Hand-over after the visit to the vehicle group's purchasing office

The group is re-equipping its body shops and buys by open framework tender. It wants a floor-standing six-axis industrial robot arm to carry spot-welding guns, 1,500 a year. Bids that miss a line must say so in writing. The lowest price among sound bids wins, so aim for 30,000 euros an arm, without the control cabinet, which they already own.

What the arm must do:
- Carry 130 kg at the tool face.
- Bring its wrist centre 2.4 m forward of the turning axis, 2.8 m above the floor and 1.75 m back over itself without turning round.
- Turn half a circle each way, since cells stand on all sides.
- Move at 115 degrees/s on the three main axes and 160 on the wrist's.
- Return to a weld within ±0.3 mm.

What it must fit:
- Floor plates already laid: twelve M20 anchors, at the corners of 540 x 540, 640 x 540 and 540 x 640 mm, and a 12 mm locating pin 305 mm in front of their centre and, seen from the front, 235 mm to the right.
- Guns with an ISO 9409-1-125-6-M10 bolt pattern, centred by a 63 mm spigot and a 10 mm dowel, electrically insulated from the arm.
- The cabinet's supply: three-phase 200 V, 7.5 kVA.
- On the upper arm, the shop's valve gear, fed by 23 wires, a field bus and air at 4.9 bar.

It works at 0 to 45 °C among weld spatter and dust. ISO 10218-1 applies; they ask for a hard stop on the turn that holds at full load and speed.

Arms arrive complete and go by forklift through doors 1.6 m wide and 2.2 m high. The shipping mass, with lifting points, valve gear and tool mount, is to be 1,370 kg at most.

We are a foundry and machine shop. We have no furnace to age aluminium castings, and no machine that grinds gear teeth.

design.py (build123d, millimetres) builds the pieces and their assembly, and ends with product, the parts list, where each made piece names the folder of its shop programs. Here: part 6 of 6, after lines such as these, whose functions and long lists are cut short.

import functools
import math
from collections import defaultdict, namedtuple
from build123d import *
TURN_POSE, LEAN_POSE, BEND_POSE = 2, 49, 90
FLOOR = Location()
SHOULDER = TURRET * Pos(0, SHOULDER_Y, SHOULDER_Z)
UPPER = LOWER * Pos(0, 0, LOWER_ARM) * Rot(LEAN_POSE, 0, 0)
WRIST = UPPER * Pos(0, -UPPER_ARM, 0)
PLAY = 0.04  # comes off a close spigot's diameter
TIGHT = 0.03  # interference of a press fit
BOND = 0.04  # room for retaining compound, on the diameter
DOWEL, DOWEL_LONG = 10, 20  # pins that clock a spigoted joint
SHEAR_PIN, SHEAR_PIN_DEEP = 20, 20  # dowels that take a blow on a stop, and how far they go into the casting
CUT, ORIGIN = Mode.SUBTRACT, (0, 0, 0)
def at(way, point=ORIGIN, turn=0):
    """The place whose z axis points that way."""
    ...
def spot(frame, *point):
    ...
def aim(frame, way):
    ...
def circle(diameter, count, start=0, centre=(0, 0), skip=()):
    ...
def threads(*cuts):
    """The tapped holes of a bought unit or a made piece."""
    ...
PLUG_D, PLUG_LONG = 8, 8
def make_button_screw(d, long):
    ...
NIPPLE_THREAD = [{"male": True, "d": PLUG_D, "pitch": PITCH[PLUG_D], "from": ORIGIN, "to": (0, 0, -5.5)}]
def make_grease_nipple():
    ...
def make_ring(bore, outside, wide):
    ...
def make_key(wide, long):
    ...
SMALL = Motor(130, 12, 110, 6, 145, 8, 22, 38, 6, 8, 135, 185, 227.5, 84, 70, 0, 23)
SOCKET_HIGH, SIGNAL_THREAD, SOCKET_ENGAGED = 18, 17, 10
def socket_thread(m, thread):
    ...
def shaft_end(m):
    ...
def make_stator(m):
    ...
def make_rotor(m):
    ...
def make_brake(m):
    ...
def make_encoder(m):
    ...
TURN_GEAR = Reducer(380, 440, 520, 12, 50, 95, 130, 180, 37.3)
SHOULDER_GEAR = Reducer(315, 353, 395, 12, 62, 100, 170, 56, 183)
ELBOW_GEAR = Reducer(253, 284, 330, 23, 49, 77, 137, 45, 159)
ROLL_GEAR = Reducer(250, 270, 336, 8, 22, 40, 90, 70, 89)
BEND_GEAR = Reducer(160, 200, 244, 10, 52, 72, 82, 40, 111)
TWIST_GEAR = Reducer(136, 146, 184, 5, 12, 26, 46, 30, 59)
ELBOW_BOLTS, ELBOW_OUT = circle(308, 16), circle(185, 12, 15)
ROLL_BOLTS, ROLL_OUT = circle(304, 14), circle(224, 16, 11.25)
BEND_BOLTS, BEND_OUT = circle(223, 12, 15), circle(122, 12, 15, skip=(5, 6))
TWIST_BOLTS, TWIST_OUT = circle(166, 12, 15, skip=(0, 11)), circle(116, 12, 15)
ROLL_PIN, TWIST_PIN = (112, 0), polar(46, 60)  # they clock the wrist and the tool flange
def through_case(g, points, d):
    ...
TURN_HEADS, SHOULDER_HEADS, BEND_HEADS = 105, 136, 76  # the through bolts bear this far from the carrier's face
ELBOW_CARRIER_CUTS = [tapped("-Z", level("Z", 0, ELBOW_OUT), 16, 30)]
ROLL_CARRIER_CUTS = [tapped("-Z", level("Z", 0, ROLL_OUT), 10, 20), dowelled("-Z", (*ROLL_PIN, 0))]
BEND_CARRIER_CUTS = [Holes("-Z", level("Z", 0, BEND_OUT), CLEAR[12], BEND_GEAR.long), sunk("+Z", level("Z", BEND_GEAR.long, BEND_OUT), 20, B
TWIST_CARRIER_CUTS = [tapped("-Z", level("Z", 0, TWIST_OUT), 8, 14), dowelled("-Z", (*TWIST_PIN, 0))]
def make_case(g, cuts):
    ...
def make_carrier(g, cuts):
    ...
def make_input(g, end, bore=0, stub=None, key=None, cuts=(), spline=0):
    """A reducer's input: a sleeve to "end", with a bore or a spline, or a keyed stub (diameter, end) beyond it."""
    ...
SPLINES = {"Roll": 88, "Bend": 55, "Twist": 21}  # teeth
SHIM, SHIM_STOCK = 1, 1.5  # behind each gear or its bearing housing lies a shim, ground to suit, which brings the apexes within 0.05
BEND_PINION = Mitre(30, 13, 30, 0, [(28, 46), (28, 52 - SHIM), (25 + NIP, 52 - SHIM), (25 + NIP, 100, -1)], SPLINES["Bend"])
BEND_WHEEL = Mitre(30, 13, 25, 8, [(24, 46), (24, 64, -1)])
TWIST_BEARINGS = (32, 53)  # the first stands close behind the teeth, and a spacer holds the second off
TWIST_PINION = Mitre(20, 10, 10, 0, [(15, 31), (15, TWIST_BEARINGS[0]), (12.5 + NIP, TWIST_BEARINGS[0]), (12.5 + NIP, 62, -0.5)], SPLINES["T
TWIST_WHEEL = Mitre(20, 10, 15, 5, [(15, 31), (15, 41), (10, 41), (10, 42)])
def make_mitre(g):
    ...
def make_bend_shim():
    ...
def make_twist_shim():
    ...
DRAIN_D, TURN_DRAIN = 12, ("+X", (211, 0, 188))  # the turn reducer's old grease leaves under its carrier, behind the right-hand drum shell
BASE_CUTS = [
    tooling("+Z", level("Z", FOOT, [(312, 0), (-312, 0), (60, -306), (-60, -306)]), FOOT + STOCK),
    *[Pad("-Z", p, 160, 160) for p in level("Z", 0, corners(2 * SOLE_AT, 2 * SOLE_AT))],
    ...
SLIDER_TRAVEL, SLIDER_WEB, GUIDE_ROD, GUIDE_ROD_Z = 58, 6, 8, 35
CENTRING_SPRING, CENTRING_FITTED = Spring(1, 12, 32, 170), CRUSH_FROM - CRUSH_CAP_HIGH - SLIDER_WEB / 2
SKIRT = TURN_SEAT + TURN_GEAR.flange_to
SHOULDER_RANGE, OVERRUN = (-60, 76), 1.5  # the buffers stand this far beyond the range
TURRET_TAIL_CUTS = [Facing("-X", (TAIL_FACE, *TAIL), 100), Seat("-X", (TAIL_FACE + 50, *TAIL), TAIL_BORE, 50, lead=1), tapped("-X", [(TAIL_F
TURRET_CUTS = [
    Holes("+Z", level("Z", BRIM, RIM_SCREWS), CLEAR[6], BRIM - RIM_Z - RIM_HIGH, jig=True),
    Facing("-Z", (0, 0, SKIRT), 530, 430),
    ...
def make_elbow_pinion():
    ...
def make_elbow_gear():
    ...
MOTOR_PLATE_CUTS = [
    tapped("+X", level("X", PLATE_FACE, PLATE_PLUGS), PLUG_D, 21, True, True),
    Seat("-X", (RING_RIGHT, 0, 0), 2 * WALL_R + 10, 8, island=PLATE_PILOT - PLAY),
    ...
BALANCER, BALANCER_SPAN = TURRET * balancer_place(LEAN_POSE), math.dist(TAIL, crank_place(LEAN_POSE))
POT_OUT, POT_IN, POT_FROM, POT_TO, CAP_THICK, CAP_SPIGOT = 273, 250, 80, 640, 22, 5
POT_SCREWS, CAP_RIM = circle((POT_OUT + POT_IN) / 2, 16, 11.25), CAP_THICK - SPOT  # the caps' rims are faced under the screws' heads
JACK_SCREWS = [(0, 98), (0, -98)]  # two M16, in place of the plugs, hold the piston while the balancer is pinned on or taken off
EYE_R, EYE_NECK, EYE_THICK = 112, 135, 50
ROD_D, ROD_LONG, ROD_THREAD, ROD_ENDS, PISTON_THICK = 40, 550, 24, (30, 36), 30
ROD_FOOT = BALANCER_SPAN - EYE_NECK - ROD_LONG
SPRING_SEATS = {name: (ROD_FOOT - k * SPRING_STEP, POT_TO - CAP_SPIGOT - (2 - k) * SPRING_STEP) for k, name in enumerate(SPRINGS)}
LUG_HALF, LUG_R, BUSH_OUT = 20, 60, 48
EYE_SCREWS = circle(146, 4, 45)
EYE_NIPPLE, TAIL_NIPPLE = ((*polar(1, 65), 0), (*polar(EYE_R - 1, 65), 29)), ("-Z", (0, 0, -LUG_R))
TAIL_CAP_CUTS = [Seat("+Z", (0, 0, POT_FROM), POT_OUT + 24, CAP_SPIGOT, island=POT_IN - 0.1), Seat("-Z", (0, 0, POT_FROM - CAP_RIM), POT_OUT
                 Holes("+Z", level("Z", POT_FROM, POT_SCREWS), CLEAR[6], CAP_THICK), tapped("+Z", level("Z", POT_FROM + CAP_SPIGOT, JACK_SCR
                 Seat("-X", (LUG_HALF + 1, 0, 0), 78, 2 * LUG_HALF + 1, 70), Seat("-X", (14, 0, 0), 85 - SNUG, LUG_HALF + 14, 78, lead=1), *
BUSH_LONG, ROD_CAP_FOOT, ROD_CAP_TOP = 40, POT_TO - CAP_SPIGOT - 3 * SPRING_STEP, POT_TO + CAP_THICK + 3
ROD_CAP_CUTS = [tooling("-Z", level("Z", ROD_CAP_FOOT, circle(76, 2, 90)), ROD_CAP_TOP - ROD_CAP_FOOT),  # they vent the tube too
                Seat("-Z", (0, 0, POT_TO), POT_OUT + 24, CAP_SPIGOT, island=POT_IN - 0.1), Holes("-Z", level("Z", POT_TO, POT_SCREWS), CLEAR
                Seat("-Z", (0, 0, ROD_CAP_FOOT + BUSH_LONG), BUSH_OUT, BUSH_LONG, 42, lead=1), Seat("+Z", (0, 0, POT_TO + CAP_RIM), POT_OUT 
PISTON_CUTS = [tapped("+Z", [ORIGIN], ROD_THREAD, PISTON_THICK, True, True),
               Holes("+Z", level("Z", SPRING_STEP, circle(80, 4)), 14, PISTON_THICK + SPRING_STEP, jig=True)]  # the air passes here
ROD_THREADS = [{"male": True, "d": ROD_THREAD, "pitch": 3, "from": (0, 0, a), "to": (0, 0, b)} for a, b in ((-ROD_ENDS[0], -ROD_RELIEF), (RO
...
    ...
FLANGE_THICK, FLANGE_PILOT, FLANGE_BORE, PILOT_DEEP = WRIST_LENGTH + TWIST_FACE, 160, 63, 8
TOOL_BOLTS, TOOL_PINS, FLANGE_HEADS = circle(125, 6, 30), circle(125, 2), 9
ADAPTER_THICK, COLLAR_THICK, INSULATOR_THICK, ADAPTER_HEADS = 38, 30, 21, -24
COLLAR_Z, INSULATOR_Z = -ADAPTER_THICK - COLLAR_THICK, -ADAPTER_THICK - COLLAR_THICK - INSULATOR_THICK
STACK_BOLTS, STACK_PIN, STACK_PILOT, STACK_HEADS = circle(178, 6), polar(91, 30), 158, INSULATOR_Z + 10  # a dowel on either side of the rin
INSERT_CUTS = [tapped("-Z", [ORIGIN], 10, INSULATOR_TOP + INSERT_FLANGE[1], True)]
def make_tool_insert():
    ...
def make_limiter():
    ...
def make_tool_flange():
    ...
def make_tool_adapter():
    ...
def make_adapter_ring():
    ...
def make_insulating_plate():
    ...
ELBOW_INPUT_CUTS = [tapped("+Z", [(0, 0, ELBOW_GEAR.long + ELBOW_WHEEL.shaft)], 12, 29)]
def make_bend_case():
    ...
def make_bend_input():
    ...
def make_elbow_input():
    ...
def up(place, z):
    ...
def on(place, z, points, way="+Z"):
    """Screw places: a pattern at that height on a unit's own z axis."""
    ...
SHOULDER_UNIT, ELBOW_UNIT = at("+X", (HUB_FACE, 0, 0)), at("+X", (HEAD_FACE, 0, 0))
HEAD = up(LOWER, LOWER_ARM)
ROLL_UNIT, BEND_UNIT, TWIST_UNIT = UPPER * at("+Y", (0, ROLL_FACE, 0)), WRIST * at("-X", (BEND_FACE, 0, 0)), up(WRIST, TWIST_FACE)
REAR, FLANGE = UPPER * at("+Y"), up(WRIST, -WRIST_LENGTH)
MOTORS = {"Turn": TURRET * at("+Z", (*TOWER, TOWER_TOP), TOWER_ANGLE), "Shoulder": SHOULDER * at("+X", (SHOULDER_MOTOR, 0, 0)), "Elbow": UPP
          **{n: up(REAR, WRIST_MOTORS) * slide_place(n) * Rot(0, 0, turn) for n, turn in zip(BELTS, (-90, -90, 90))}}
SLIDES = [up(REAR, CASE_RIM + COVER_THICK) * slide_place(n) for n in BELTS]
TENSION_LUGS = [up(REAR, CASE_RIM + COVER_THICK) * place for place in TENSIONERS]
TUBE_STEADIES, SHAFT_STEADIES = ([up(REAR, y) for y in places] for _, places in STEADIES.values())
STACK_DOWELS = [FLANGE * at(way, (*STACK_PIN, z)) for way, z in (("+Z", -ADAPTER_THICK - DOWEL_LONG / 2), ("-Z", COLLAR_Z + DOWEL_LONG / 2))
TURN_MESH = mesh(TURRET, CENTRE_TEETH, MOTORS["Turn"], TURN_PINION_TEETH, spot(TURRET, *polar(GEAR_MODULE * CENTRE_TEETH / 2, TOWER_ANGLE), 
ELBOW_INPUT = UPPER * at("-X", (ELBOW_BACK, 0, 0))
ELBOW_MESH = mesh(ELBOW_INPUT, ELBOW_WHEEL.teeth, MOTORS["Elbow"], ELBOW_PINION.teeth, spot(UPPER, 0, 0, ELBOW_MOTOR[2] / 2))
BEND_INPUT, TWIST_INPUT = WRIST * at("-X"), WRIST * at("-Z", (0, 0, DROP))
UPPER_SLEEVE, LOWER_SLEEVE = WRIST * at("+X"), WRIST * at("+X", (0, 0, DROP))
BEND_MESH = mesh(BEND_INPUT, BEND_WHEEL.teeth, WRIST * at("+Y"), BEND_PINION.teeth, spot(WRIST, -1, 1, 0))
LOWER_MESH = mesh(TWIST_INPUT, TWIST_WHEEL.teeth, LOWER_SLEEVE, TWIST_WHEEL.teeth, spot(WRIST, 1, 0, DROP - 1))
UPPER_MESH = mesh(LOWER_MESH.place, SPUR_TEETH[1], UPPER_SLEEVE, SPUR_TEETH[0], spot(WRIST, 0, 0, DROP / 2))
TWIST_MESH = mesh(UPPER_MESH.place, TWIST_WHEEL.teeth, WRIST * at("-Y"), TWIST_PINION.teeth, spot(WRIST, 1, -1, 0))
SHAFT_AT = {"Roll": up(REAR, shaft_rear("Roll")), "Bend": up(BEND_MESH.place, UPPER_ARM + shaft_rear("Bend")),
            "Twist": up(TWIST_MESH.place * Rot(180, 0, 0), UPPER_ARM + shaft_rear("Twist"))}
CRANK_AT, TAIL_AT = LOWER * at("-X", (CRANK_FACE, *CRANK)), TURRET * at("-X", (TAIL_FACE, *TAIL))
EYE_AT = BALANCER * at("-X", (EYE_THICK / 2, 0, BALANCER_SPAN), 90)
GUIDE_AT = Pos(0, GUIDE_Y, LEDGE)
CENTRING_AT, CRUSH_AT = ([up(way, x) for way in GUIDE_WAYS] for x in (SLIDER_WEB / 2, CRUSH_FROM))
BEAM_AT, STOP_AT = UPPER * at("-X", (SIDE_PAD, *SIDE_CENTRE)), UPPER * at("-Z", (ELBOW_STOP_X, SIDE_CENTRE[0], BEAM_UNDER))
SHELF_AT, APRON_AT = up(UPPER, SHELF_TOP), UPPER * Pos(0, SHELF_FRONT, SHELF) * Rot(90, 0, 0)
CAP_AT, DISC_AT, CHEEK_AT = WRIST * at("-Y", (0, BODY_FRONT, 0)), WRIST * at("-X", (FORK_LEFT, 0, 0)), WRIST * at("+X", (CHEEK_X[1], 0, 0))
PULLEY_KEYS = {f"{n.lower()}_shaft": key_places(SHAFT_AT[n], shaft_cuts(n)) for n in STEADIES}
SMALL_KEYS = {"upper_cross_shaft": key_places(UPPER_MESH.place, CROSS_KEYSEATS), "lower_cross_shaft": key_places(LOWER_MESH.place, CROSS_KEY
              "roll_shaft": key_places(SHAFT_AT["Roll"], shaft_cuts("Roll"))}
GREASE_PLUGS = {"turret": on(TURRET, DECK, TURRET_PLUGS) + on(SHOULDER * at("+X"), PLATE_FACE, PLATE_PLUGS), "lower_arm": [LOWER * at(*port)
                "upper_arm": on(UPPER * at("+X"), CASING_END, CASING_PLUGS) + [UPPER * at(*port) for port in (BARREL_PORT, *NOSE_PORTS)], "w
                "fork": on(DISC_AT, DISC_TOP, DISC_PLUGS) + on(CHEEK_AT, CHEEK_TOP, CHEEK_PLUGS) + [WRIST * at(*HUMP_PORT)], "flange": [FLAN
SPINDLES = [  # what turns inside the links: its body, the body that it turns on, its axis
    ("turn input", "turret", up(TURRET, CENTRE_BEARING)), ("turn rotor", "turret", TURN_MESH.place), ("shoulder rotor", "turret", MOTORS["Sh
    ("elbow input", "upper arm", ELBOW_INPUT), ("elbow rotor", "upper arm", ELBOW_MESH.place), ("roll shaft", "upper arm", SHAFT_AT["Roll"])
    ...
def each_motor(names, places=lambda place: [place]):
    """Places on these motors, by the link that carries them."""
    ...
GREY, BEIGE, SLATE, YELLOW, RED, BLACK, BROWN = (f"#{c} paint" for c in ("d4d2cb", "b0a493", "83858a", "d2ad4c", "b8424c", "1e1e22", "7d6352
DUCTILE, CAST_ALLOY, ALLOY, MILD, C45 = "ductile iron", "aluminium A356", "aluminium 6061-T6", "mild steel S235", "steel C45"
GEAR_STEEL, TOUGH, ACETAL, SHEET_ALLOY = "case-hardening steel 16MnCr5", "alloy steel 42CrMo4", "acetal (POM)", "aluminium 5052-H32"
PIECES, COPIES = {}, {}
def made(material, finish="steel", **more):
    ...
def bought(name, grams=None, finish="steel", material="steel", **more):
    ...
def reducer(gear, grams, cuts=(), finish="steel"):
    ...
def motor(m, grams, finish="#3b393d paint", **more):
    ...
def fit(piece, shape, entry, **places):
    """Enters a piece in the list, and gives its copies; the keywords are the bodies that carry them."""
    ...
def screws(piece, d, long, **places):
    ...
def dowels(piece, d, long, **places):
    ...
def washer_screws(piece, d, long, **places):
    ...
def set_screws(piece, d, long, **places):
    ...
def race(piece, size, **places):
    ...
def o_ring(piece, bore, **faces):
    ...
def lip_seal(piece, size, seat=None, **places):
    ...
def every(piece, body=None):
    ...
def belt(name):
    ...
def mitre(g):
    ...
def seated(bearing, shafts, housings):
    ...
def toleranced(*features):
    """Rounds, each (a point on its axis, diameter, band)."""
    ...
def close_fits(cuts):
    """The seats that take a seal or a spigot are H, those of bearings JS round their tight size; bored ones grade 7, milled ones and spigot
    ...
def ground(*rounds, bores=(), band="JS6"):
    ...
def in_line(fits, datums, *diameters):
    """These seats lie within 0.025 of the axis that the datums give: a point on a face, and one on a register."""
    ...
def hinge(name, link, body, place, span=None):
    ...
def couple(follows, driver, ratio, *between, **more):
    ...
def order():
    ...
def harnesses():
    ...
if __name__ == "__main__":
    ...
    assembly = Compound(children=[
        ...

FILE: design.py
        *fit("Rod bush", make_ring(ROD_D + 2 * PLAY, BUSH_OUT + 2 * TIGHT, BUSH_LONG), bought("sintered bronze bush 40 x 48 x 40", None, "bronze", "bronze"), balancer=up(BALANCER, ROD_CAP_FOOT)),  # Rod bush
        *screws("Balancer screw", 6, 35, balancer=on(BALANCER, POT_TO + CAP_RIM, POT_SCREWS) + on(BALANCER, POT_FROM - CAP_RIM, POT_SCREWS, "-Z")),  # Balancer screw
        *set_screws("Jack plug", 16, 16, balancer=on(BALANCER, POT_FROM - CAP_THICK, JACK_SCREWS, "-Z")),  # Jack plug
        *fit("Grease nipple", make_grease_nipple(), bought("grease nipple DIN 71412 A M8", 4, "zinc steel", threads=NIPPLE_THREAD), balancer=BALANCER * at(*TAIL_NIPPLE), balancer_rod=EYE_AT * at(*EYE_NIPPLE)),  # Grease nipple
        *fit("Inner spring", make_inner_spring(), made("spring steel"), balancer=up(BALANCER, SPRING_SEATS["Inner"][0])),  # Inner spring
        *fit("Middle spring", make_middle_spring(), made("spring steel"), balancer=up(BALANCER, SPRING_SEATS["Middle"][0])),  # Middle spring
        *fit("Outer spring", make_outer_spring(), made("spring steel"), balancer=up(BALANCER, SPRING_SEATS["Outer"][0])),  # Outer spring
        *fit("Balancer rod", make_balancer_rod(), made(TOUGH, "chrome", threads=ROD_THREADS), balancer_rod=up(BALANCER, ROD_FOOT)),  # Balancer rod
        *fit("Balancer piston", make_balancer_piston(), made(DUCTILE, threads=threads(*PISTON_CUTS)), balancer_rod=up(BALANCER, ROD_FOOT)),  # Balancer piston
        *fit("Rod eye", make_rod_eye(), made("structural steel S355", GREY, threads=threads(*ROD_EYE_CUTS)), balancer_rod=EYE_AT),  # Rod eye
        *fit("Eye cover", make_eye_cover(), made(ALLOY, GREY), balancer_rod=up(EYE_AT, EYE_THICK)),  # Eye cover
        *screws("Eye cover screw", 6, 20, balancer_rod=on(EYE_AT, EYE_THICK + 10, EYE_SCREWS)),  # Eye cover screw
        *race("Crank bearing inner ring", "32913", lower_arm=[up(CRANK_AT, EYE_GAP + z) for z in CRANK_BEARINGS]),  # Crank bearing inner ring
        *race("Crank bearing outer ring", "32913", balancer_rod=[up(CRANK_AT, EYE_GAP + z) for z in CRANK_BEARINGS]),  # Crank bearing outer ring
        *lip_seal("Crank lip seal", CRANK_SEAL, balancer_rod=up(CRANK_AT, EYE_GAP)),  # Crank lip seal
        *fit("Crank pin", make_crank_pin(), made(TOUGH), lower_arm=CRANK_AT),  # Crank pin
        *fit("Crank spacer", make_crank_spacer(), made(C45), lower_arm=up(CRANK_AT, EYE_GAP + EYE_WEB)),  # Crank spacer
        *fit("Crank washer", make_crank_washer(), made(C45), lower_arm=up(CRANK_AT, EYE_GAP + EYE_THICK)),  # Crank washer
        *screws("Crank screw", 20, 120, lower_arm=up(CRANK_AT, EYE_GAP + EYE_THICK + 10)),  # Crank screw
        *race("Tail bearing inner ring", "BS2-2209", turret=up(TAIL_AT, TAIL_SEAT[1])),  # Tail bearing inner ring
        *race("Tail bearing outer ring", "BS2-2209", balancer=up(TAIL_AT, TAIL_SEAT[1])),  # Tail bearing outer ring
        *fit("Tail pin", make_tail_pin(), made(TOUGH), turret=TAIL_AT),  # Tail pin
        *fit("Tail washer", make_tail_washer(), made(C45, "zinc steel"), turret=up(TAIL_AT, 37)),  # Tail washer
        *screws("Tail screw", 16, 130, turret=up(TAIL_AT, 50)),  # Tail screw

        *fit("Elbow reducer carrier", make_carrier(ELBOW_GEAR, ELBOW_CARRIER_CUTS), reducer(ELBOW_GEAR, 40300, ELBOW_CARRIER_CUTS), lower_arm=HEAD * ELBOW_UNIT),  # Elbow reducer carrier
        *fit("Elbow reducer case", make_case(ELBOW_GEAR, [through_case(ELBOW_GEAR, ELBOW_BOLTS, 12)]), reducer(ELBOW_GEAR, 16000), upper_arm=UPPER * ELBOW_UNIT),  # Elbow reducer case
        *fit("Elbow reducer input", make_elbow_input(), reducer(ELBOW_GEAR, 900, ELBOW_INPUT_CUTS), elbow_input=UPPER * ELBOW_UNIT),  # Elbow reducer input
        *screws("Elbow carrier screw", 16, 50, lower_arm=on(HEAD * at("+X"), HEAD_FLOOR, ELBOW_OUT, "-Z")),  # Elbow carrier screw
        *screws("Elbow case screw", 12, 55, upper_arm=on(UPPER * ELBOW_UNIT, ELBOW_GEAR.flange_from, ELBOW_BOLTS, "-Z")),  # Elbow case screw
        *fit("Elbow casing", make_elbow_casing(), made(CAST_ALLOY, GREY), upper_arm=UPPER),  # Elbow casing
        *fit("Elbow gear", make_elbow_gear(), made(GEAR_STEEL), elbow_input=ELBOW_INPUT),  # Elbow gear
        *fit("Elbow pinion", make_elbow_pinion(), made(GEAR_STEEL), elbow_rotor=ELBOW_MESH.place),  # Elbow pinion
        *race("Nose bearing inner ring", "6906", elbow_rotor=UPPER * at("-X", (NOSE_BEARING, *ELBOW_MOTOR[1:]))),  # Nose bearing inner ring
        *race("Nose bearing outer ring", "6906", upper_arm=UPPER * at("-X", (NOSE_BEARING, *ELBOW_MOTOR[1:]))),  # Nose bearing outer ring
        *fit("Upper arm", make_upper_arm(), made(CAST_ALLOY, GREY), upper_arm=UPPER),  # Upper arm
        *washer_screws("Upper arm screw", 12, 55, upper_arm=on(REAR, ROOT_Y - ROOT_FLANGE, ROOT_BOLTS, "-Z")),  # Upper arm screw
        *dowels("Dowel", DOWEL, DOWEL_LONG, upper_arm=[up(UPPER * at(way, p), -DOWEL_LONG / 2) for way, p in (("-Y", ROOT_DOWEL), ("+Y", CASE_DOWEL))], flange=on(FLANGE, PILOT_DEEP, TOOL_PINS[:1], "-Z") + on(TWIST_UNIT, DOWEL_LONG / 2, [TWIST_PIN], "-Z") + STACK_DOWELS, wrist=on(ROLL_UNIT, DOWEL_LONG / 2, [ROLL_PIN], "-Z")),  # Dowel
        *fit("Beam foot", make_beam_foot(), made(MILD, BROWN), upper_arm=BEAM_AT),  # Beam foot
        *fit("Cable beam", make_cable_beam(), made(MILD, BROWN), upper_arm=up(BEAM_AT, BEAM_FOOT)),  # Cable beam
        *fit("Cable arm", make_cable_arm(), made(MILD, BROWN), upper_arm=UPPER),  # Cable arm
        *fit("Stop block", make_stop_block(), made(MILD, BROWN), upper_arm=STOP_AT),  # Stop block
        *fit("Rod lug", make_rod_lug(), made(MILD, BROWN), upper_arm=UPPER * at("+X", (HOSE_ROD_AT[0], 0, 0))),  # Rod lug
        *fit("Beam nut", make_beam_nut(), bought("coupling nut DIN 6334 M12", threads=threads(*BEAM_NUT_CUTS)), upper_arm=BEAM_AT * Pos(-(BEAM_SECTION[0] + BEAM_NUT[0]) / 2, 0, BEAM_FOOT + BEAM_LONG - 28)),  # Beam nut
        *fit("Hose rod", make_hose_rod(), made(ALLOY, "aluminium"), upper_arm=UPPER * at("-X", HOSE_ROD_AT)),  # Hose rod
        *screws("Hose rod screw", 8, 25, upper_arm=up(UPPER * at("+X", HOSE_ROD_AT), LUG_THICK)),  # Hose rod screw
        *dowels("Beam dowel", SHEAR_PIN, 40, upper_arm=on(BEAM_AT, -SHEAR_PIN_DEEP, SIDE_PINS)),  # Beam dowel
        *screws("Cable beam screw", 16, 50, upper_arm=on(UPPER * at("+X"), SIDE_PAD - BEAM_FOOT, SIDE_SCREWS, "-Z")),  # Cable beam screw

        *fit("Valve stand", make_valve_stand(), made(MILD, "dark grey paint"), upper_arm=UPPER * at("+Y", (VALVE_CENTRE[0], VALVE_CENTRE[1] - STAND_LONG / 2, (VALVE_PAD + SHELF) / 2))),  # Valve stand
        *fit("Valve shelf", make_valve_shelf(), made(SHEET_ALLOY, "aluminium"), upper_arm=up(UPPER, SHELF)),  # Valve shelf
        *screws("Valve shelf screw", 8, 120, upper_arm=on(SHELF_AT, 0, VALVE_SCREWS)),  # Valve shelf screw
        *fit("Junction box", make_junction_box(), bought("junction box with terminals for 23 wires, a screened field bus inlet and two round sockets", 1300, "#b4b6b2 paint", "aluminium", threads=threads(*unit_cuts("Junction box"))), upper_arm=SHELF_AT),  # Junction box
        *fit("Field bus box", make_field_bus_box(), bought("field bus valve driver 24 V", 450, "#a3ae90 paint", "aluminium", threads=threads(*unit_cuts("Field bus box"))), upper_arm=SHELF_AT),  # Field bus box
        *fit("Valve manifold", make_valve_manifold(), bought("manifold of three 24 V solenoid valves, with regulator and gauge", 1900, "#5a5054 paint", "aluminium", threads=threads(*unit_cuts("Valve manifold"))), upper_arm=SHELF_AT),  # Valve manifold
        *screws("Valve unit screw", 8, 20, upper_arm=on(SHELF_AT, -SHELF_THICK, [p for points in UNIT_SCREWS.values() for p in points], "-Z")),  # Valve unit screw
        *fit("Coupling block", make_coupling_block(), bought("block of three self-closing air couplings for 10 mm hose", 380, "aluminium", "aluminium"), upper_arm=UPPER),  # Coupling block
        *screws("Coupling block screw", 6, 100, upper_arm=on(UPPER * at("+X"), HOSE_PAD + BLOCK_LONG, BLOCK_SCREWS)),  # Coupling block screw
        *fit("Tie plate", make_tie_plate(), made(MILD, SLATE), upper_arm=APRON_AT),  # Tie plate
        *screws("Tie plate screw", 4, 10, upper_arm=on(APRON_AT, APRON_THICK, APRON_SCREWS)),  # Tie plate screw

        *fit("Belt case", make_belt_case(), made(CAST_ALLOY, GREY), upper_arm=UPPER),  # Belt case
        *screws("Belt case screw", 10, 35, upper_arm=on(REAR, CASE_FLOOR, CASE_BOLTS)),  # Belt case screw
        *fit("Belt cover", make_belt_cover(), made(MILD, GREY), upper_arm=up(REAR, CASE_RIM)),  # Belt cover
        *screws("Belt cover screw", 6, 25, upper_arm=on(REAR, CASE_RIM + COVER_THICK, SIDE_COVER_SCREWS)),  # Belt cover screw
        *dowels("Cover dowel", COVER_DOWEL, DOWEL_LONG, upper_arm=on(REAR, CASE_RIM - DOWEL_LONG / 2, COVER_PINS)),  # Cover dowel
        *fit("Tension lug", make_tension_lug(), made(MILD, "zinc steel"), upper_arm=TENSION_LUGS),  # Tension lug
        *screws("Tension lug screw", 6, 35, upper_arm=[p for lug in TENSION_LUGS for p in on(lug, TENSION_LUG[2], LUG_SCREWS)]),  # Tension lug screw
        *screws("Tension screw", 5, 30, upper_arm=[lug * at("+X", (TENSION_LUG[0] / 2, 0, SLIDE_THICK / 2)) for lug in TENSION_LUGS]),  # Tension screw
        *fit("Window cover", make_window_cover(), made("steel DC01", GREY), upper_arm=[UPPER * place for place in WINDOWS]),  # Window cover
        *screws("Window cover screw", 5, 10, upper_arm=[p for place in WINDOWS for p in on(UPPER * place, WINDOW_THICK, WINDOW_SCREWS)]),  # Window cover screw
        *fit("Slotted plate", make_slotted_plate(), made(MILD, "zinc steel"), upper_arm=SLIDES),  # Slotted plate
        *screws("Slotted plate screw", 8, 20, upper_arm=[p for slide in SLIDES for p in on(slide, SLIDE_THICK, SLIDE_SCREWS)]),  # Slotted plate screw
        *fit("Roll bell", make_roll_bell(), made(ALLOY, "aluminium"), upper_arm=MOTORS["Roll"] * Rot(0, 0, 90)),  # Roll bell
        *fit("Bend bell", make_bend_bell(), made(ALLOY, "aluminium"), upper_arm=MOTORS["Bend"] * Rot(0, 0, 90)),  # Bend bell
        *screws("Bell screw", 5, 16, upper_arm=[p for slide in SLIDES[:2] for p in on(slide, -BELL_FLANGE[1], BELL_SCREWS, "-Z")]),  # Bell screw
        *race("Pulley bearing inner ring", "6908", **{f"{n.lower()}_rotor": up(MOTORS[n], z) for n, z in BELLS.items()}),  # Pulley bearing inner ring
        *race("Pulley bearing outer ring", "6908", upper_arm=[up(MOTORS[n], z) for n, z in BELLS.items()]),  # Pulley bearing outer ring
        *fit("Wrist motor stator", make_stator(SMALL), motor(SMALL, 6500), **each_motor(BELTS)),  # Wrist motor stator
        *fit("Wrist motor rotor", make_rotor(SMALL), motor(SMALL, 2600, "steel", threads=threads(shaft_end(SMALL))), **{f"{n.lower()}_rotor": MOTORS[n] for n in BELTS}),  # Wrist motor rotor
        *fit("Wrist motor brake", make_brake(SMALL), motor(SMALL, 2000, threads=socket_thread(SMALL, SMALL.power)), **each_motor(BELTS)),  # Wrist motor brake
        *fit("Wrist motor encoder", make_encoder(SMALL), motor(SMALL, 400, threads=socket_thread(SMALL, SIGNAL_THREAD)), **each_motor(BELTS)),  # Wrist motor encoder
        *screws("Wrist motor screw", 8, 20, **each_motor(BELTS, lambda p: on(p, SMALL.flange, circle(SMALL.bolts, 4, 45)))),  # Wrist motor screw
        *fit("Roll motor pulley", make_roll_motor_pulley(), made(C45, "blackened steel"), roll_rotor=MOTORS["Roll"]),  # Roll motor pulley
        *fit("Bend motor pulley", make_bend_motor_pulley(), made(C45, "blackened steel"), bend_rotor=MOTORS["Bend"]),  # Bend motor pulley
        *fit("Twist motor pulley", make_twist_motor_pulley(), made(C45, "blackened steel"), twist_rotor=MOTORS["Twist"]),  # Twist motor pulley
        *screws("Pulley screw", 8, 20, **{f"{n.lower()}_rotor": MOTORS[n] * at("-Z", (0, 0, -PULLEY_WEB)) for n in BELTS}),  # Pulley screw
        *fit("Roll belt", make_belt("Roll"), belt("Roll"), upper_arm=up(REAR, BELTS["Roll"][2] + 1)),  # Roll belt
        *fit("Bend belt", make_belt("Bend"), belt("Bend"), upper_arm=up(REAR, BELTS["Bend"][2] + 1)),  # Bend belt
        *fit("Twist belt", make_belt("Twist"), belt("Twist"), upper_arm=up(REAR, BELTS["Twist"][2] + 1)),  # Twist belt
        *fit("Roll shaft pulley", make_roll_shaft_pulley(), made(C45, "blackened steel"), roll_shaft=SHAFT_AT["Roll"]),  # Roll shaft pulley
        *fit("Bend shaft pulley", make_bend_shaft_pulley(), made(C45, "blackened steel"), bend_shaft=SHAFT_AT["Bend"]),  # Bend shaft pulley
        *fit("Twist shaft pulley", make_twist_shaft_pulley(), made(C45, "blackened steel"), twist_shaft=SHAFT_AT["Twist"]),  # Twist shaft pulley
        *fit("Roll shaft", make_roll_shaft(), made(C45), roll_shaft=SHAFT_AT["Roll"]),  # Roll shaft
        *fit("Bend shaft", make_bend_shaft(), made(C45), bend_shaft=SHAFT_AT["Bend"]),  # Bend shaft
        *fit("Twist shaft", make_twist_shaft(), made(C45), twist_shaft=SHAFT_AT["Twist"]),  # Twist shaft
        *race("Tube bearing inner ring", STEADIES["Bend"][0], bend_shaft=TUBE_STEADIES),  # Tube bearing inner ring
        *race("Tube bearing outer ring", STEADIES["Bend"][0], roll_shaft=TUBE_STEADIES),  # Tube bearing outer ring
        *race("Shaft bearing inner ring", STEADIES["Twist"][0], twist_shaft=SHAFT_STEADIES),  # Shaft bearing inner ring
        *race("Shaft bearing outer ring", STEADIES["Twist"][0], bend_shaft=SHAFT_STEADIES[:-1], floating_ring=SHAFT_STEADIES[-1]),  # Shaft bearing outer ring
        *lip_seal("Roll nose seal", NOSE_SEALS["Roll"], SHAFTS["Roll"].bore, roll_shaft=UPPER * at("-Y", (0, SHAFTS["Roll"].front + 8, 0))),  # Roll nose seal
        *lip_seal("Bend nose seal", NOSE_SEALS["Bend"], SHAFTS["Bend"].bore, bend_shaft=UPPER * at("-Y", (0, SHAFTS["Bend"].front + 8, 0))),  # Bend nose seal
        *race("Cover bearing inner ring", "6002", twist_shaft=up(REAR, CASE_RIM)),  # Cover bearing inner ring
        *race("Cover bearing outer ring", "6002", upper_arm=up(REAR, CASE_RIM)),  # Cover bearing outer ring
        *fit("Key", make_key(KEY_WIDE, KEY_LONG), bought(f"parallel key DIN 6885 A 5 x 5 x {KEY_LONG}"), **SMALL_KEYS),  # Key
        *fit("Pulley key", make_key(KEY_WIDE, PULLEY_KEY), bought(f"parallel key DIN 6885 A 5 x 5 x {PULLEY_KEY}"), **PULLEY_KEYS),  # Pulley key
        *set_screws("Pulley set screw", *SET_SCREW, **{f"{n.lower()}_shaft": [SHAFT_AT[n] * p for p in set_screw_places(n)] for n in SHAFTS}),  # Pulley set screw
        *race("Roll shaft bearing inner ring", "6911", roll_shaft=up(REAR, ROLL_BEARING)),  # Roll shaft bearing inner ring
        *race("Roll shaft bearing outer ring", "6911", upper_arm=up(REAR, ROLL_BEARING)),  # Roll shaft bearing outer ring
        *fit("Bearing retainer", make_bearing_retainer(), made(MILD, "zinc steel"), upper_arm=up(REAR, CASE_FLOOR)),  # Bearing retainer
        *screws("Retainer screw", 4, 10, upper_arm=on(REAR, CASE_FLOOR + RETAINER_THICK, RETAINER_SCREWS)),  # Retainer screw
        *lip_seal("Roll lip seal", ROLL_SEAL, upper_arm=[UPPER * at(way, (0, y, 0)) for way, y in (("-Y", CASE_Y - 3), ("+Y", CASING_WALL[0] + 2), ("-Y", NOSE_WALL[1]))]),  # Roll lip seal
        *fit("Roll reducer case", make_case(ROLL_GEAR, [through_case(ROLL_GEAR, ROLL_BOLTS, 10)]), reducer(ROLL_GEAR, 10000, finish=GREY), upper_arm=ROLL_UNIT),  # Roll reducer case
        *fit("Roll reducer carrier", make_carrier(ROLL_GEAR, ROLL_CARRIER_CUTS), reducer(ROLL_GEAR, 17000, ROLL_CARRIER_CUTS), wrist=ROLL_UNIT),  # Roll reducer carrier
        *fit("Roll reducer input", make_input(ROLL_GEAR, 100, 50, spline=SPLINES["Roll"]), reducer(ROLL_GEAR, 800), roll_shaft=ROLL_UNIT),  # Roll reducer input
        *screws("Roll case screw", 10, 40, upper_arm=on(ROLL_UNIT, ROLL_GEAR.flange_from, ROLL_BOLTS, "-Z")),  # Roll case screw
        *o_ring("Nose O ring", NOSE_SEAL, upper_arm=[UPPER * at("-Y", (0, NOSE_Y, 0))]),  # Nose O ring

        *fit("Wrist body", make_wrist_body(), made(CAST_ALLOY, GREY), wrist=WRIST),  # Wrist body
        *washer_screws("Wrist screw", 10, 40, wrist=on(ROLL_UNIT, -BODY_FLANGE, ROLL_OUT, "-Z")),  # Wrist screw
        *fit("Bend mitre pinion", make_mitre(BEND_PINION), mitre(BEND_PINION), bend_shaft=BEND_MESH.place),  # Bend mitre pinion
        *race("Bend bearing inner ring", "6010", bend_shaft=[up(BEND_MESH.place, y) for y in BEND_BEARINGS]),  # Bend bearing inner ring
        *race("Bend bearing outer ring", "6010", wrist=[up(BEND_MESH.place, y) for y in BEND_BEARINGS]),  # Bend bearing outer ring
        *set_screws("Bearing stop screw", *STOP_SCREW, wrist=[WRIST * at(*stop) for stop in BEARING_STOPS]),  # Bearing stop screw
        *fit("Bend mitre gear", make_mitre(BEND_WHEEL), mitre(BEND_WHEEL), bend_input=BEND_INPUT),  # Bend mitre gear
        *fit("Pinion shim", make_ring(50.1, 62, SHIM), bought("shim ring DIN 988, 50 x 62, thickness to suit"), bend_shaft=up(BEND_MESH.place, BEND_BEARINGS[0] - SHIM)),  # Pinion shim
        *fit("Bend shim", make_bend_shim(), made("steel DC01"), bend_input=up(BEND_INPUT, BEND_WHEEL.hub[-1][1])),  # Bend shim
        *fit("Twist shim", make_twist_shim(), made("steel DC01"), twist_input=up(TWIST_INPUT, TWIST_WHEEL.hub[-1][1])),  # Twist shim
        *fit("Sleeve shim", make_sleeve_shim(), made("steel DC01"), wrist=up(UPPER_SLEEVE, TRUNNION_FACE), fork=up(LOWER_SLEEVE, TRUNNION_FACE)),  # Sleeve shim
        *fit("Cap shim", make_cap_shim(), made("steel DC01"), wrist=CAP_AT),  # Cap shim
        *fit("Bend reducer carrier", make_carrier(BEND_GEAR, BEND_CARRIER_CUTS), reducer(BEND_GEAR, 9500), wrist=BEND_UNIT),  # Bend reducer carrier
        *fit("Bend reducer case", make_bend_case(), reducer(BEND_GEAR, 7000), fork=BEND_UNIT),  # Bend reducer case
        *fit("Bend reducer input", make_bend_input(), reducer(BEND_GEAR, 900), bend_input=BEND_UNIT),  # Bend reducer input
        *screws("Bend carrier screw", 12, 100, wrist=on(BEND_UNIT, BEND_HEADS, BEND_OUT)),  # Bend carrier screw
        *screws("Bend case screw", 10, 40, fork=on(BEND_UNIT, BEND_GEAR.flange_to, BEND_BOLTS)),  # Bend case screw
        *fit("Front cap", make_front_cap(), made(C45, GREY), wrist=CAP_AT),  # Front cap
        *screws("Front cap screw", 5, 16, wrist=on(CAP_AT, CAP_FLANGE, CAP_SCREWS)),  # Front cap screw
        *fit("Twist mitre pinion", make_mitre(TWIST_PINION), mitre(TWIST_PINION), twist_shaft=TWIST_MESH.place),  # Twist mitre pinion
        *race("Twist bearing inner ring", "6905", twist_shaft=[up(TWIST_MESH.place, y) for y in TWIST_BEARINGS]),  # Twist bearing inner ring
        *race("Twist bearing outer ring", "6905", wrist=[up(TWIST_MESH.place, y) for y in TWIST_BEARINGS]),  # Twist bearing outer ring
        *fit("Twist spacer", make_twist_spacer(), made(C45), twist_shaft=up(TWIST_MESH.place, TWIST_BEARINGS[1] - TWIST_SPACER_WIDE)),  # Twist spacer
        *fit("Twist mitre gear", make_mitre(TWIST_WHEEL), mitre(TWIST_WHEEL), upper_cross_shaft=UPPER_MESH.place, lower_cross_shaft=LOWER_MESH.place, twist_input=TWIST_INPUT),  # Twist mitre gear
        *fit("Bearing sleeve", make_bearing_sleeve(), made(C45), wrist=UPPER_SLEEVE, fork=LOWER_SLEEVE),  # Bearing sleeve
        *screws("Sleeve screw", 5, 20, wrist=on(UPPER_SLEEVE, SLEEVE_HEADS, SLEEVE_SCREWS), fork=on(LOWER_SLEEVE, SLEEVE_HEADS, SLEEVE_SCREWS)),  # Sleeve screw
        *race("Cross bearing inner ring", "6002", upper_cross_shaft=[up(UPPER_SLEEVE, x) for x in CROSS_BEARINGS], lower_cross_shaft=[up(LOWER_SLEEVE, x) for x in CROSS_BEARINGS]),  # Cross bearing inner ring
        *race("Cross bearing outer ring", "6002", wrist=[up(UPPER_SLEEVE, x) for x in CROSS_BEARINGS], fork=[up(LOWER_SLEEVE, x) for x in CROSS_BEARINGS]),  # Cross bearing outer ring
        *fit("Cross shaft", make_cross_shaft(), made(TOUGH), upper_cross_shaft=UPPER_MESH.place, lower_cross_shaft=LOWER_MESH.place),  # Cross shaft
        *fit("End washer", make_ring(*END_WASHER), bought("wide washer {} x {} x {}".format(*END_WASHER)), upper_cross_shaft=up(UPPER_SLEEVE, CROSS_END), lower_cross_shaft=up(LOWER_SLEEVE, CROSS_END)),  # End washer
        *screws("Cross shaft screw", 5, 10, upper_cross_shaft=up(UPPER_SLEEVE, CROSS_END + END_WASHER[2]), lower_cross_shaft=up(LOWER_SLEEVE, CROSS_END + END_WASHER[2])),  # Cross shaft screw
        *fit("Upper spur gear", make_upper_spur_gear(), made(GEAR_STEEL), upper_cross_shaft=UPPER_MESH.place),  # Upper spur gear
        *fit("Lower spur gear", make_lower_spur_gear(), made(GEAR_STEEL), lower_cross_shaft=LOWER_MESH.place),  # Lower spur gear
        *race("Fork bearing inner ring", "6818", wrist=up(UPPER_SLEEVE, FORK_BEARING)),  # Fork bearing inner ring
        *race("Fork bearing outer ring", "6818", fork=up(UPPER_SLEEVE, FORK_BEARING)),  # Fork bearing outer ring
        *fit("Wrist fork", make_wrist_fork(), made(CAST_ALLOY, GREY), fork=WRIST),  # Wrist fork
        *fit("Disc cover", make_disc_cover(), made(CAST_ALLOY, GREY), fork=DISC_AT),  # Disc cover
        *screws("Disc cover screw", 6, 40, fork=on(DISC_AT, DISC_RIM - 8, DISC_SCREWS)),  # Disc cover screw
        *o_ring("Disc cover O ring", DISC_SEAL, fork=[DISC_AT]),  # Disc cover O ring
        *fit("Cheek cover", make_cheek_cover(), made(CAST_ALLOY, GREY), fork=CHEEK_AT),  # Cheek cover
        *screws("Cheek cover screw", 6, 30, fork=on(CHEEK_AT, CHEEK_HEADS, CHEEK_SCREWS)),  # Cheek cover screw
        *fit("Breather", make_breather(), bought("grease relief fitting M8 with a tube of 8 mm", 20, "#dfe3f2 plastic", "PA6", threads=BREATHER_THREAD), fork=WRIST * Pos(BREATHER)),  # Breather
        *set_screws("Grease plug", PLUG_D, PLUG_LONG, **GREASE_PLUGS),  # Grease plug
        *set_screws("Drain plug", DRAIN_D, 12, base=at(*TURN_DRAIN)),  # Drain plug
        *fit("Twist reducer case", make_case(TWIST_GEAR, [through_case(TWIST_GEAR, TWIST_BOLTS, 8)]), reducer(TWIST_GEAR, 1700), fork=TWIST_UNIT),  # Twist reducer case
        *fit("Twist reducer carrier", make_carrier(TWIST_GEAR, TWIST_CARRIER_CUTS), reducer(TWIST_GEAR, 4500, TWIST_CARRIER_CUTS), flange=TWIST_UNIT),  # Twist reducer carrier
        *fit("Twist reducer input", make_input(TWIST_GEAR, 50 - SHIM, stub=(TWIST_WHEEL.bore, 71), key=TWIST_WHEEL.key), reducer(TWIST_GEAR, 250), twist_input=TWIST_UNIT),  # Twist reducer input
        *screws("Twist case screw", 8, 30, fork=on(TWIST_UNIT, TWIST_GEAR.flange_from, TWIST_BOLTS, "-Z")),  # Twist case screw
        *fit("Dust plate", make_dust_plate(), made("steel DC01", GREY), fork=up(WRIST, BRIDGE_Z[0] - DUST_THICK)),  # Dust plate
        *screws("Dust plate screw", 6, 12, fork=on(WRIST, BRIDGE_Z[0] - DUST_THICK, DUST_SCREWS, "-Z")),  # Dust plate screw
        *fit("Tool flange", make_tool_flange(), made(C45), flange=FLANGE),  # Tool flange
        *screws("Tool flange screw", 8, 20, flange=on(FLANGE, FLANGE_HEADS, TWIST_OUT, "-Z")),  # Tool flange screw
        *fit("Tool adapter", make_tool_adapter(), made(ALLOY, GREY), flange=FLANGE),  # Tool adapter
        *screws("Adapter screw", 10, 35, flange=on(FLANGE, ADAPTER_HEADS, TOOL_BOLTS, "-Z")),  # Adapter screw
        *fit("Adapter ring", make_adapter_ring(), made(ALLOY, "#b58630 anodised aluminium"), flange=up(FLANGE, COLLAR_Z)),  # Adapter ring
        *fit("Insulating plate", make_insulating_plate(), made("phenolic laminate", "#93573f plastic"), flange=up(FLANGE, INSULATOR_Z)),  # Insulating plate
        *fit("Limiter", make_limiter(), bought("flanged steel compression limiter for M10, knurled, 16 x 8", 18, "zinc steel"), flange=on(FLANGE, STACK_HEADS, STACK_BOLTS)),  # Limiter
        *fit("Insulating plate screw", make_button_screw(10, 60), {"bought": "ISO7380 M10x60"}, flange=on(FLANGE, STACK_HEADS, STACK_BOLTS, "-Z")),  # Insulating plate screw
        *fit("Tool insert", make_tool_insert(), bought("flanged threaded bush M10, knurled, 16 x 25", 35, "zinc steel", threads=threads(*INSERT_CUTS)), flange=on(FLANGE, INSULATOR_Z, TOOL_BOLTS)),  # Tool insert
    ])

    product = {
        "name": "Six-axis industrial robot arm, 130 kg",
        "yearly": 1500,
        "pieces": PIECES,
        "bodies": {body: [n for n, c in COPIES.items() if c.body == body] for body in dict.fromkeys(c.body for c in COPIES.values())},
        "joins": [
            *seated("Centre bearing", ["Centre gear-1"], []),
            *seated("Pinion bearing", ["Turn pinion-1", "Elbow gear-1"], ["Turret-1"]),
            *seated("Crank bearing", [], ["Rod eye-1"] * 2), *seated("Tail bearing", [], ["Tail cap-1"]),
            *seated("Roll shaft bearing", ["Roll shaft-1"], []),
            *seated("Bend bearing", ["Bend mitre pinion-1"] * 2, []),
            *seated("Twist bearing", ["Twist mitre pinion-1"] * 2, []), *[[ring, "Front cap-1", "glue"] for ring in every("Twist bearing outer ring")],
            *seated("Cross bearing", [f"Cross shaft-{k}" for k in (1, 1, 2, 2)], [f"Bearing sleeve-{k}" for k in (1, 1, 2, 2)]),
            *seated("Fork bearing", ["Bearing sleeve-1"], []), *seated("Pulley bearing", [f"{n} motor pulley-1" for n in BELLS], []),
            ["Fork bearing outer ring-1", "Wrist fork-1", "glue"], ["Nose bearing outer ring-1", "Elbow casing-1", "glue"],
            ["Centre lip seal-1", "Turret-1", "press"], ["Shoulder lip seal-1", "Motor plate-1", "press"], ["Crank lip seal-1", "Rod eye-1", "press"],
            *[[f"Roll lip seal-{k + 1}", seat, "press"] for k, seat in enumerate(("Belt case-1", "Elbow casing-1", "Upper arm-1"))],
            *[[f"{n} nose seal-1", f"{n} shaft-1", "press"] for n in NOSE_SEALS],
            *[[dowel, f"{seat}-1", "press"] for dowel, seat in zip(every("Dowel"), ("Elbow casing", "Elbow casing", "Tool flange", "Twist reducer carrier", "Adapter ring", "Adapter ring", "Roll reducer carrier"))],
            *[[dowel, f"{seat}-1", "press"] for piece, seat in (("Stop guide dowel", "Base"), ("Beam dowel", "Upper arm"), ("Cover dowel", "Belt case")) for dowel in every(piece)],
            *[[insert, "Insulating plate-1", "press"] for insert in every("Tool insert") + every("Limiter")],
            ["Rod bush-1", "Rod cap-1", "press"], *seated("Cover bearing", [], ["Belt cover-1"]),
            *[[ring, f"{shaft} shaft-1", "glue"] for piece, shaft in (("Shaft bearing inner ring", "Twist"), ("Shaft bearing outer ring-1", "Bend"), ("Tube bearing inner ring", "Bend"),
                                                                     ("Tube bearing outer ring-1", "Roll")) for ring in every(piece)],  # retaining compound
            ["Guide rod-1", "Stop guide-1", "glue"], *[[f"Turn buffer-{k}", f"Crush cap-{k}", "glue"] for k in (1, 2)],
            *[[cap, f"Crush tube-{k % 2 + 1}", "glue"] for k, cap in enumerate(every("Crush cap"))], ["Tube liner-1", "Cable tube-1", "rests"],
            ["Upper spur gear-1", "Cross shaft-1", "press"], ["Lower spur gear-1", "Cross shaft-2", "press"],
            ["Twist mitre gear-1", "Cross shaft-1", "press"], ["Twist mitre gear-2", "Cross shaft-2", "press"],
            ["Twist mitre gear-3", "Twist reducer input-1", "press"], ["Bend mitre gear-1", "Bend reducer input-1", "press"],
            ["Cable beam-1", "Beam foot-1", "weld"], *[[copy, "Cable beam-1", "weld"] for copy in ("Cable arm-1", "Stop block-1", "Rod lug-1", "Beam nut-1")],  # MAG fillet welds
        ],
        "joints": [
            hinge("turn", "base", "turret", up(FLOOR, SKIRT), (-180 - TURN_POSE, 180 - TURN_POSE)),
            hinge("shoulder", "turret", "lower arm", SHOULDER * at("+X"), [end + LEAN_POSE for end in SHOULDER_RANGE]),
            hinge("elbow", "lower arm", "upper arm", UPPER * at("-X"), [end + LEAN_POSE for end in ELBOW_RANGE]),
            hinge("roll", "upper arm", "wrist", ROLL_UNIT, (-360, 360)),
            hinge("bend", "wrist", "fork", BEND_INPUT, (BEND_POSE - 130, BEND_POSE + 130)),
            hinge("twist", "fork", "flange", TWIST_UNIT, (-360, 360)),
            *[hinge(body, link, body, place) for body, link, place in SPINDLES],
            hinge("balancer swing", "turret", "balancer", BALANCER * at("+X"), (-20, 2)),
            {"name": "balancer stroke", "type": "slide", "on": "balancer", "moves": "balancer rod", "at": spot(BALANCER, 0, 0, POT_TO), "axis": aim(BALANCER, "+Z"), "range": (-72, 85)},
            {"name": "stop slide", "type": "slide", "on": "base", "moves": "stop slider", "at": spot(GUIDE_AT, 0, 0, GUIDE_ROD_Z), "axis": (1, 0, 0), "range": (-SLIDER_TRAVEL, SLIDER_TRAVEL)},
        ],
        "stops": [{"joint": "stop slide", "at": side * SLIDER_TRAVEL, "between": ["Stop slider-1", f"Turn buffer-{k + 1}"]} for k, side in enumerate((1, -1))],
        "followers": [{"joint": "stop slide", "between": ["Stop slider-1", "Turret-1"], "pushed": True}],
        "loops": [{"between": ["balancer rod", "lower arm"], "at": spot(BALANCER, 0, 0, BALANCER_SPAN), "axis": aim(BALANCER, "+X")}],
        "springs": [*[{"copy": f"{n} spring-1", "from": ["balancer rod", spot(BALANCER, 0, 0, foot)], "to": ["balancer", spot(BALANCER, 0, 0, top)]} for n, (foot, top) in SPRING_SEATS.items()],
                    *[{"copy": f"Centring spring-{k + 1}", "from": ["stop slider", spot(place, *ORIGIN)], "to": ["base", spot(place, 0, 0, CENTRING_FITTED)]} for k, place in enumerate(CENTRING_AT)]],

        "couples": [
            couple("turn input", "turn", -TURN_GEAR.ratio, "Turn reducer input-1", "Turn reducer carrier-1", unit=True),
            couple("turn rotor", "turn input", TURN_MESH.ratio, "Turn pinion-1", "Centre gear-1"),
            couple("shoulder rotor", "shoulder", SHOULDER_GEAR.ratio, "Shoulder reducer input-1", "Shoulder reducer carrier-1", unit=True),
            couple("elbow input", "elbow", -ELBOW_GEAR.ratio, "Elbow reducer input-1", "Elbow reducer carrier-1", unit=True),
            couple("elbow rotor", "elbow input", ELBOW_MESH.ratio, "Elbow pinion-1", "Elbow gear-1"),
            couple("roll shaft", "roll", -ROLL_GEAR.ratio, "Roll reducer input-1", "Roll reducer carrier-1", unit=True),
            couple("bend input", "bend", 1 - BEND_GEAR.ratio, "Bend reducer input-1", "Bend reducer case-1", unit=True),  # the case is the output
            couple("bend shaft", "bend input", BEND_MESH.ratio, "Bend mitre pinion-1", "Bend mitre gear-1"),
            couple("twist input", "twist", -TWIST_GEAR.ratio, "Twist reducer input-1", "Twist reducer carrier-1", unit=True),
            couple("lower cross shaft", "twist input", LOWER_MESH.ratio, "Twist mitre gear-2", "Twist mitre gear-3"),
            couple("upper cross shaft", "lower cross shaft", UPPER_MESH.ratio, "Upper spur gear-1", "Lower spur gear-1"),
            couple("floating ring", "bend", -TWIST_MESH.ratio, "Twist mitre pinion-1", "Twist mitre gear-1"),
            couple("twist shaft", "upper cross shaft", TWIST_MESH.ratio, "Twist mitre pinion-1", "Twist mitre gear-1"),
            *[{"follows": f"{n.lower()} rotor", "drive": f"{n.lower()} shaft", "between": [f"{n} motor pulley-1", f"{n} shaft pulley-1"], "belt": f"{n} belt-1"} for n in BELTS],
        ],
        # Each rating is at most 80 % of its motor's torque times the whole ratio: 182, 183, 169, 111, 124 and 68.
        "drives": [{"joint": joint, "by": [f"{size} motor stator-{k}", f"{size} motor rotor-{k}"], "rated": rated, "peak": peak, "speed": speed, "brake": True, **more}
                   for joint, size, k, rated, peak, speed, more in (
                       ("turn", "Main", 1, 3900, 9800, 130, {}), ("shoulder", "Main", 2, 4150, 10000, 130, {}), ("elbow", "Main", 3, 3750, 9350, 130, {}),
                       ("roll", "Wrist", 1, 735, 1900, 215, {}), ("bend", "Wrist", 2, 735, 1900, 180, {"with": "roll"}), ("twist", "Wrist", 3, 421, 1030, 300, {"with": "bend"}))],
        "tools": [{"on": "Insulating plate-1", "at": spot(FLANGE, 0, 0, INSULATOR_Z), "payload_kg": 130}],
        "harnesses": harnesses(),
        "order": order(),
        "show": [
            {"move": {"turn": -50, "shoulder": 45, "elbow": 55, "bend": 40}, "seconds": 1.3},
            {"move": {"shoulder": 95, "elbow": 70, "bend": 15, "twist": 120}, "seconds": 1.2},
            {"move": {"turn": 55, "shoulder": 60, "elbow": 100, "roll": 100, "bend": 150, "twist": -90}, "seconds": 1.8},
            {"move": {"turn": 0, "shoulder": 0, "elbow": 0, "roll": 0, "bend": 0, "twist": 0}, "seconds": 1.7},
        ],
        "tolerances": {
            "Base": close_fits(BASE_CUTS), "Turret": close_fits(TURRET_CUTS + TURRET_TAIL_CUTS), "Motor plate": close_fits(MOTOR_PLATE_CUTS), "Lower arm": close_fits(LOWER_ARM_CUTS),
            "Elbow casing": close_fits(ELBOW_CASING_CUTS), "Upper arm": close_fits(UPPER_ARM_CUTS), "Belt case": close_fits(BELT_CASE_CUTS),
            "Wrist body": in_line(close_fits(WRIST_BODY_CUTS), [(BEND_FACE, 48, 0), (BEND_FACE - 2, BEND_GEAR.carrier / 2, 0)], SLEEVE_BORE),
            "Wrist fork": in_line(close_fits(WRIST_FORK_CUTS), [(BEND_SEAT, 112, 0), (BEND_SEAT + 20, BEND_GEAR.spigot / 2, 0)], 115 + BOND),
            "Bearing sleeve": ground(*SLEEVE_SEATS, bores=SLEEVE_BORES), "Front cap": ground(CAP_PILOT, bores=[CAP_SEAT]), "Belt cover": close_fits(BELT_COVER_CUTS),
            **{f"{n} motor pulley": ground(pulley_seat(n)) for n in BELLS}, **{f"{n} bell": toleranced(((0, 0, z + 6), BELL_BEARING[1], "H7")) for n, z in BELLS.items()},
            "Rod eye": close_fits(ROD_EYE_CUTS), "Tail cap": close_fits(TAIL_CAP_CUTS),
            "Rod cap": close_fits(ROD_CAP_CUTS), "Balancer tube": toleranced(((0, 0, (POT_FROM + POT_TO) / 2), POT_IN, "H8")),
            "Crank pin": ground(CRANK_SEAT), "Tail pin": ground(TAIL_SEAT), **{f"{n} shaft": ground(*shaft_seats(n), bores=[shaft_bore(n)] * (n in NOSE_SEALS), band="JS8") for n in SHAFTS},
            "together": [["Elbow casing", "Upper arm"], ["Elbow casing", "Belt case"], ["Belt case", "Belt cover"], ["Upper arm", "Beam foot"], ["Base", "Stop guide"]],
        },
        "stands": False,
        "mounted": ["Base-1"],
        "spec": {"grams": 1370000, "volts": 200, "watts": 7500, "celsius": [0, 45], "mates": [["Tool flange-1", "PCD 125"], ["Tool flange-1", "PCD 92"], ["Insulating plate-1", "PCD 125"]],
                 "flows": [{"of": "air", "bar": 4.9, "in": spot(COPIES[n].place, 0, 0, 19), "out": spot(COPIES[n].place, 0, 0, -19), "bore": 8} for n in every("Air union")]},  # a hose joins the two
    }
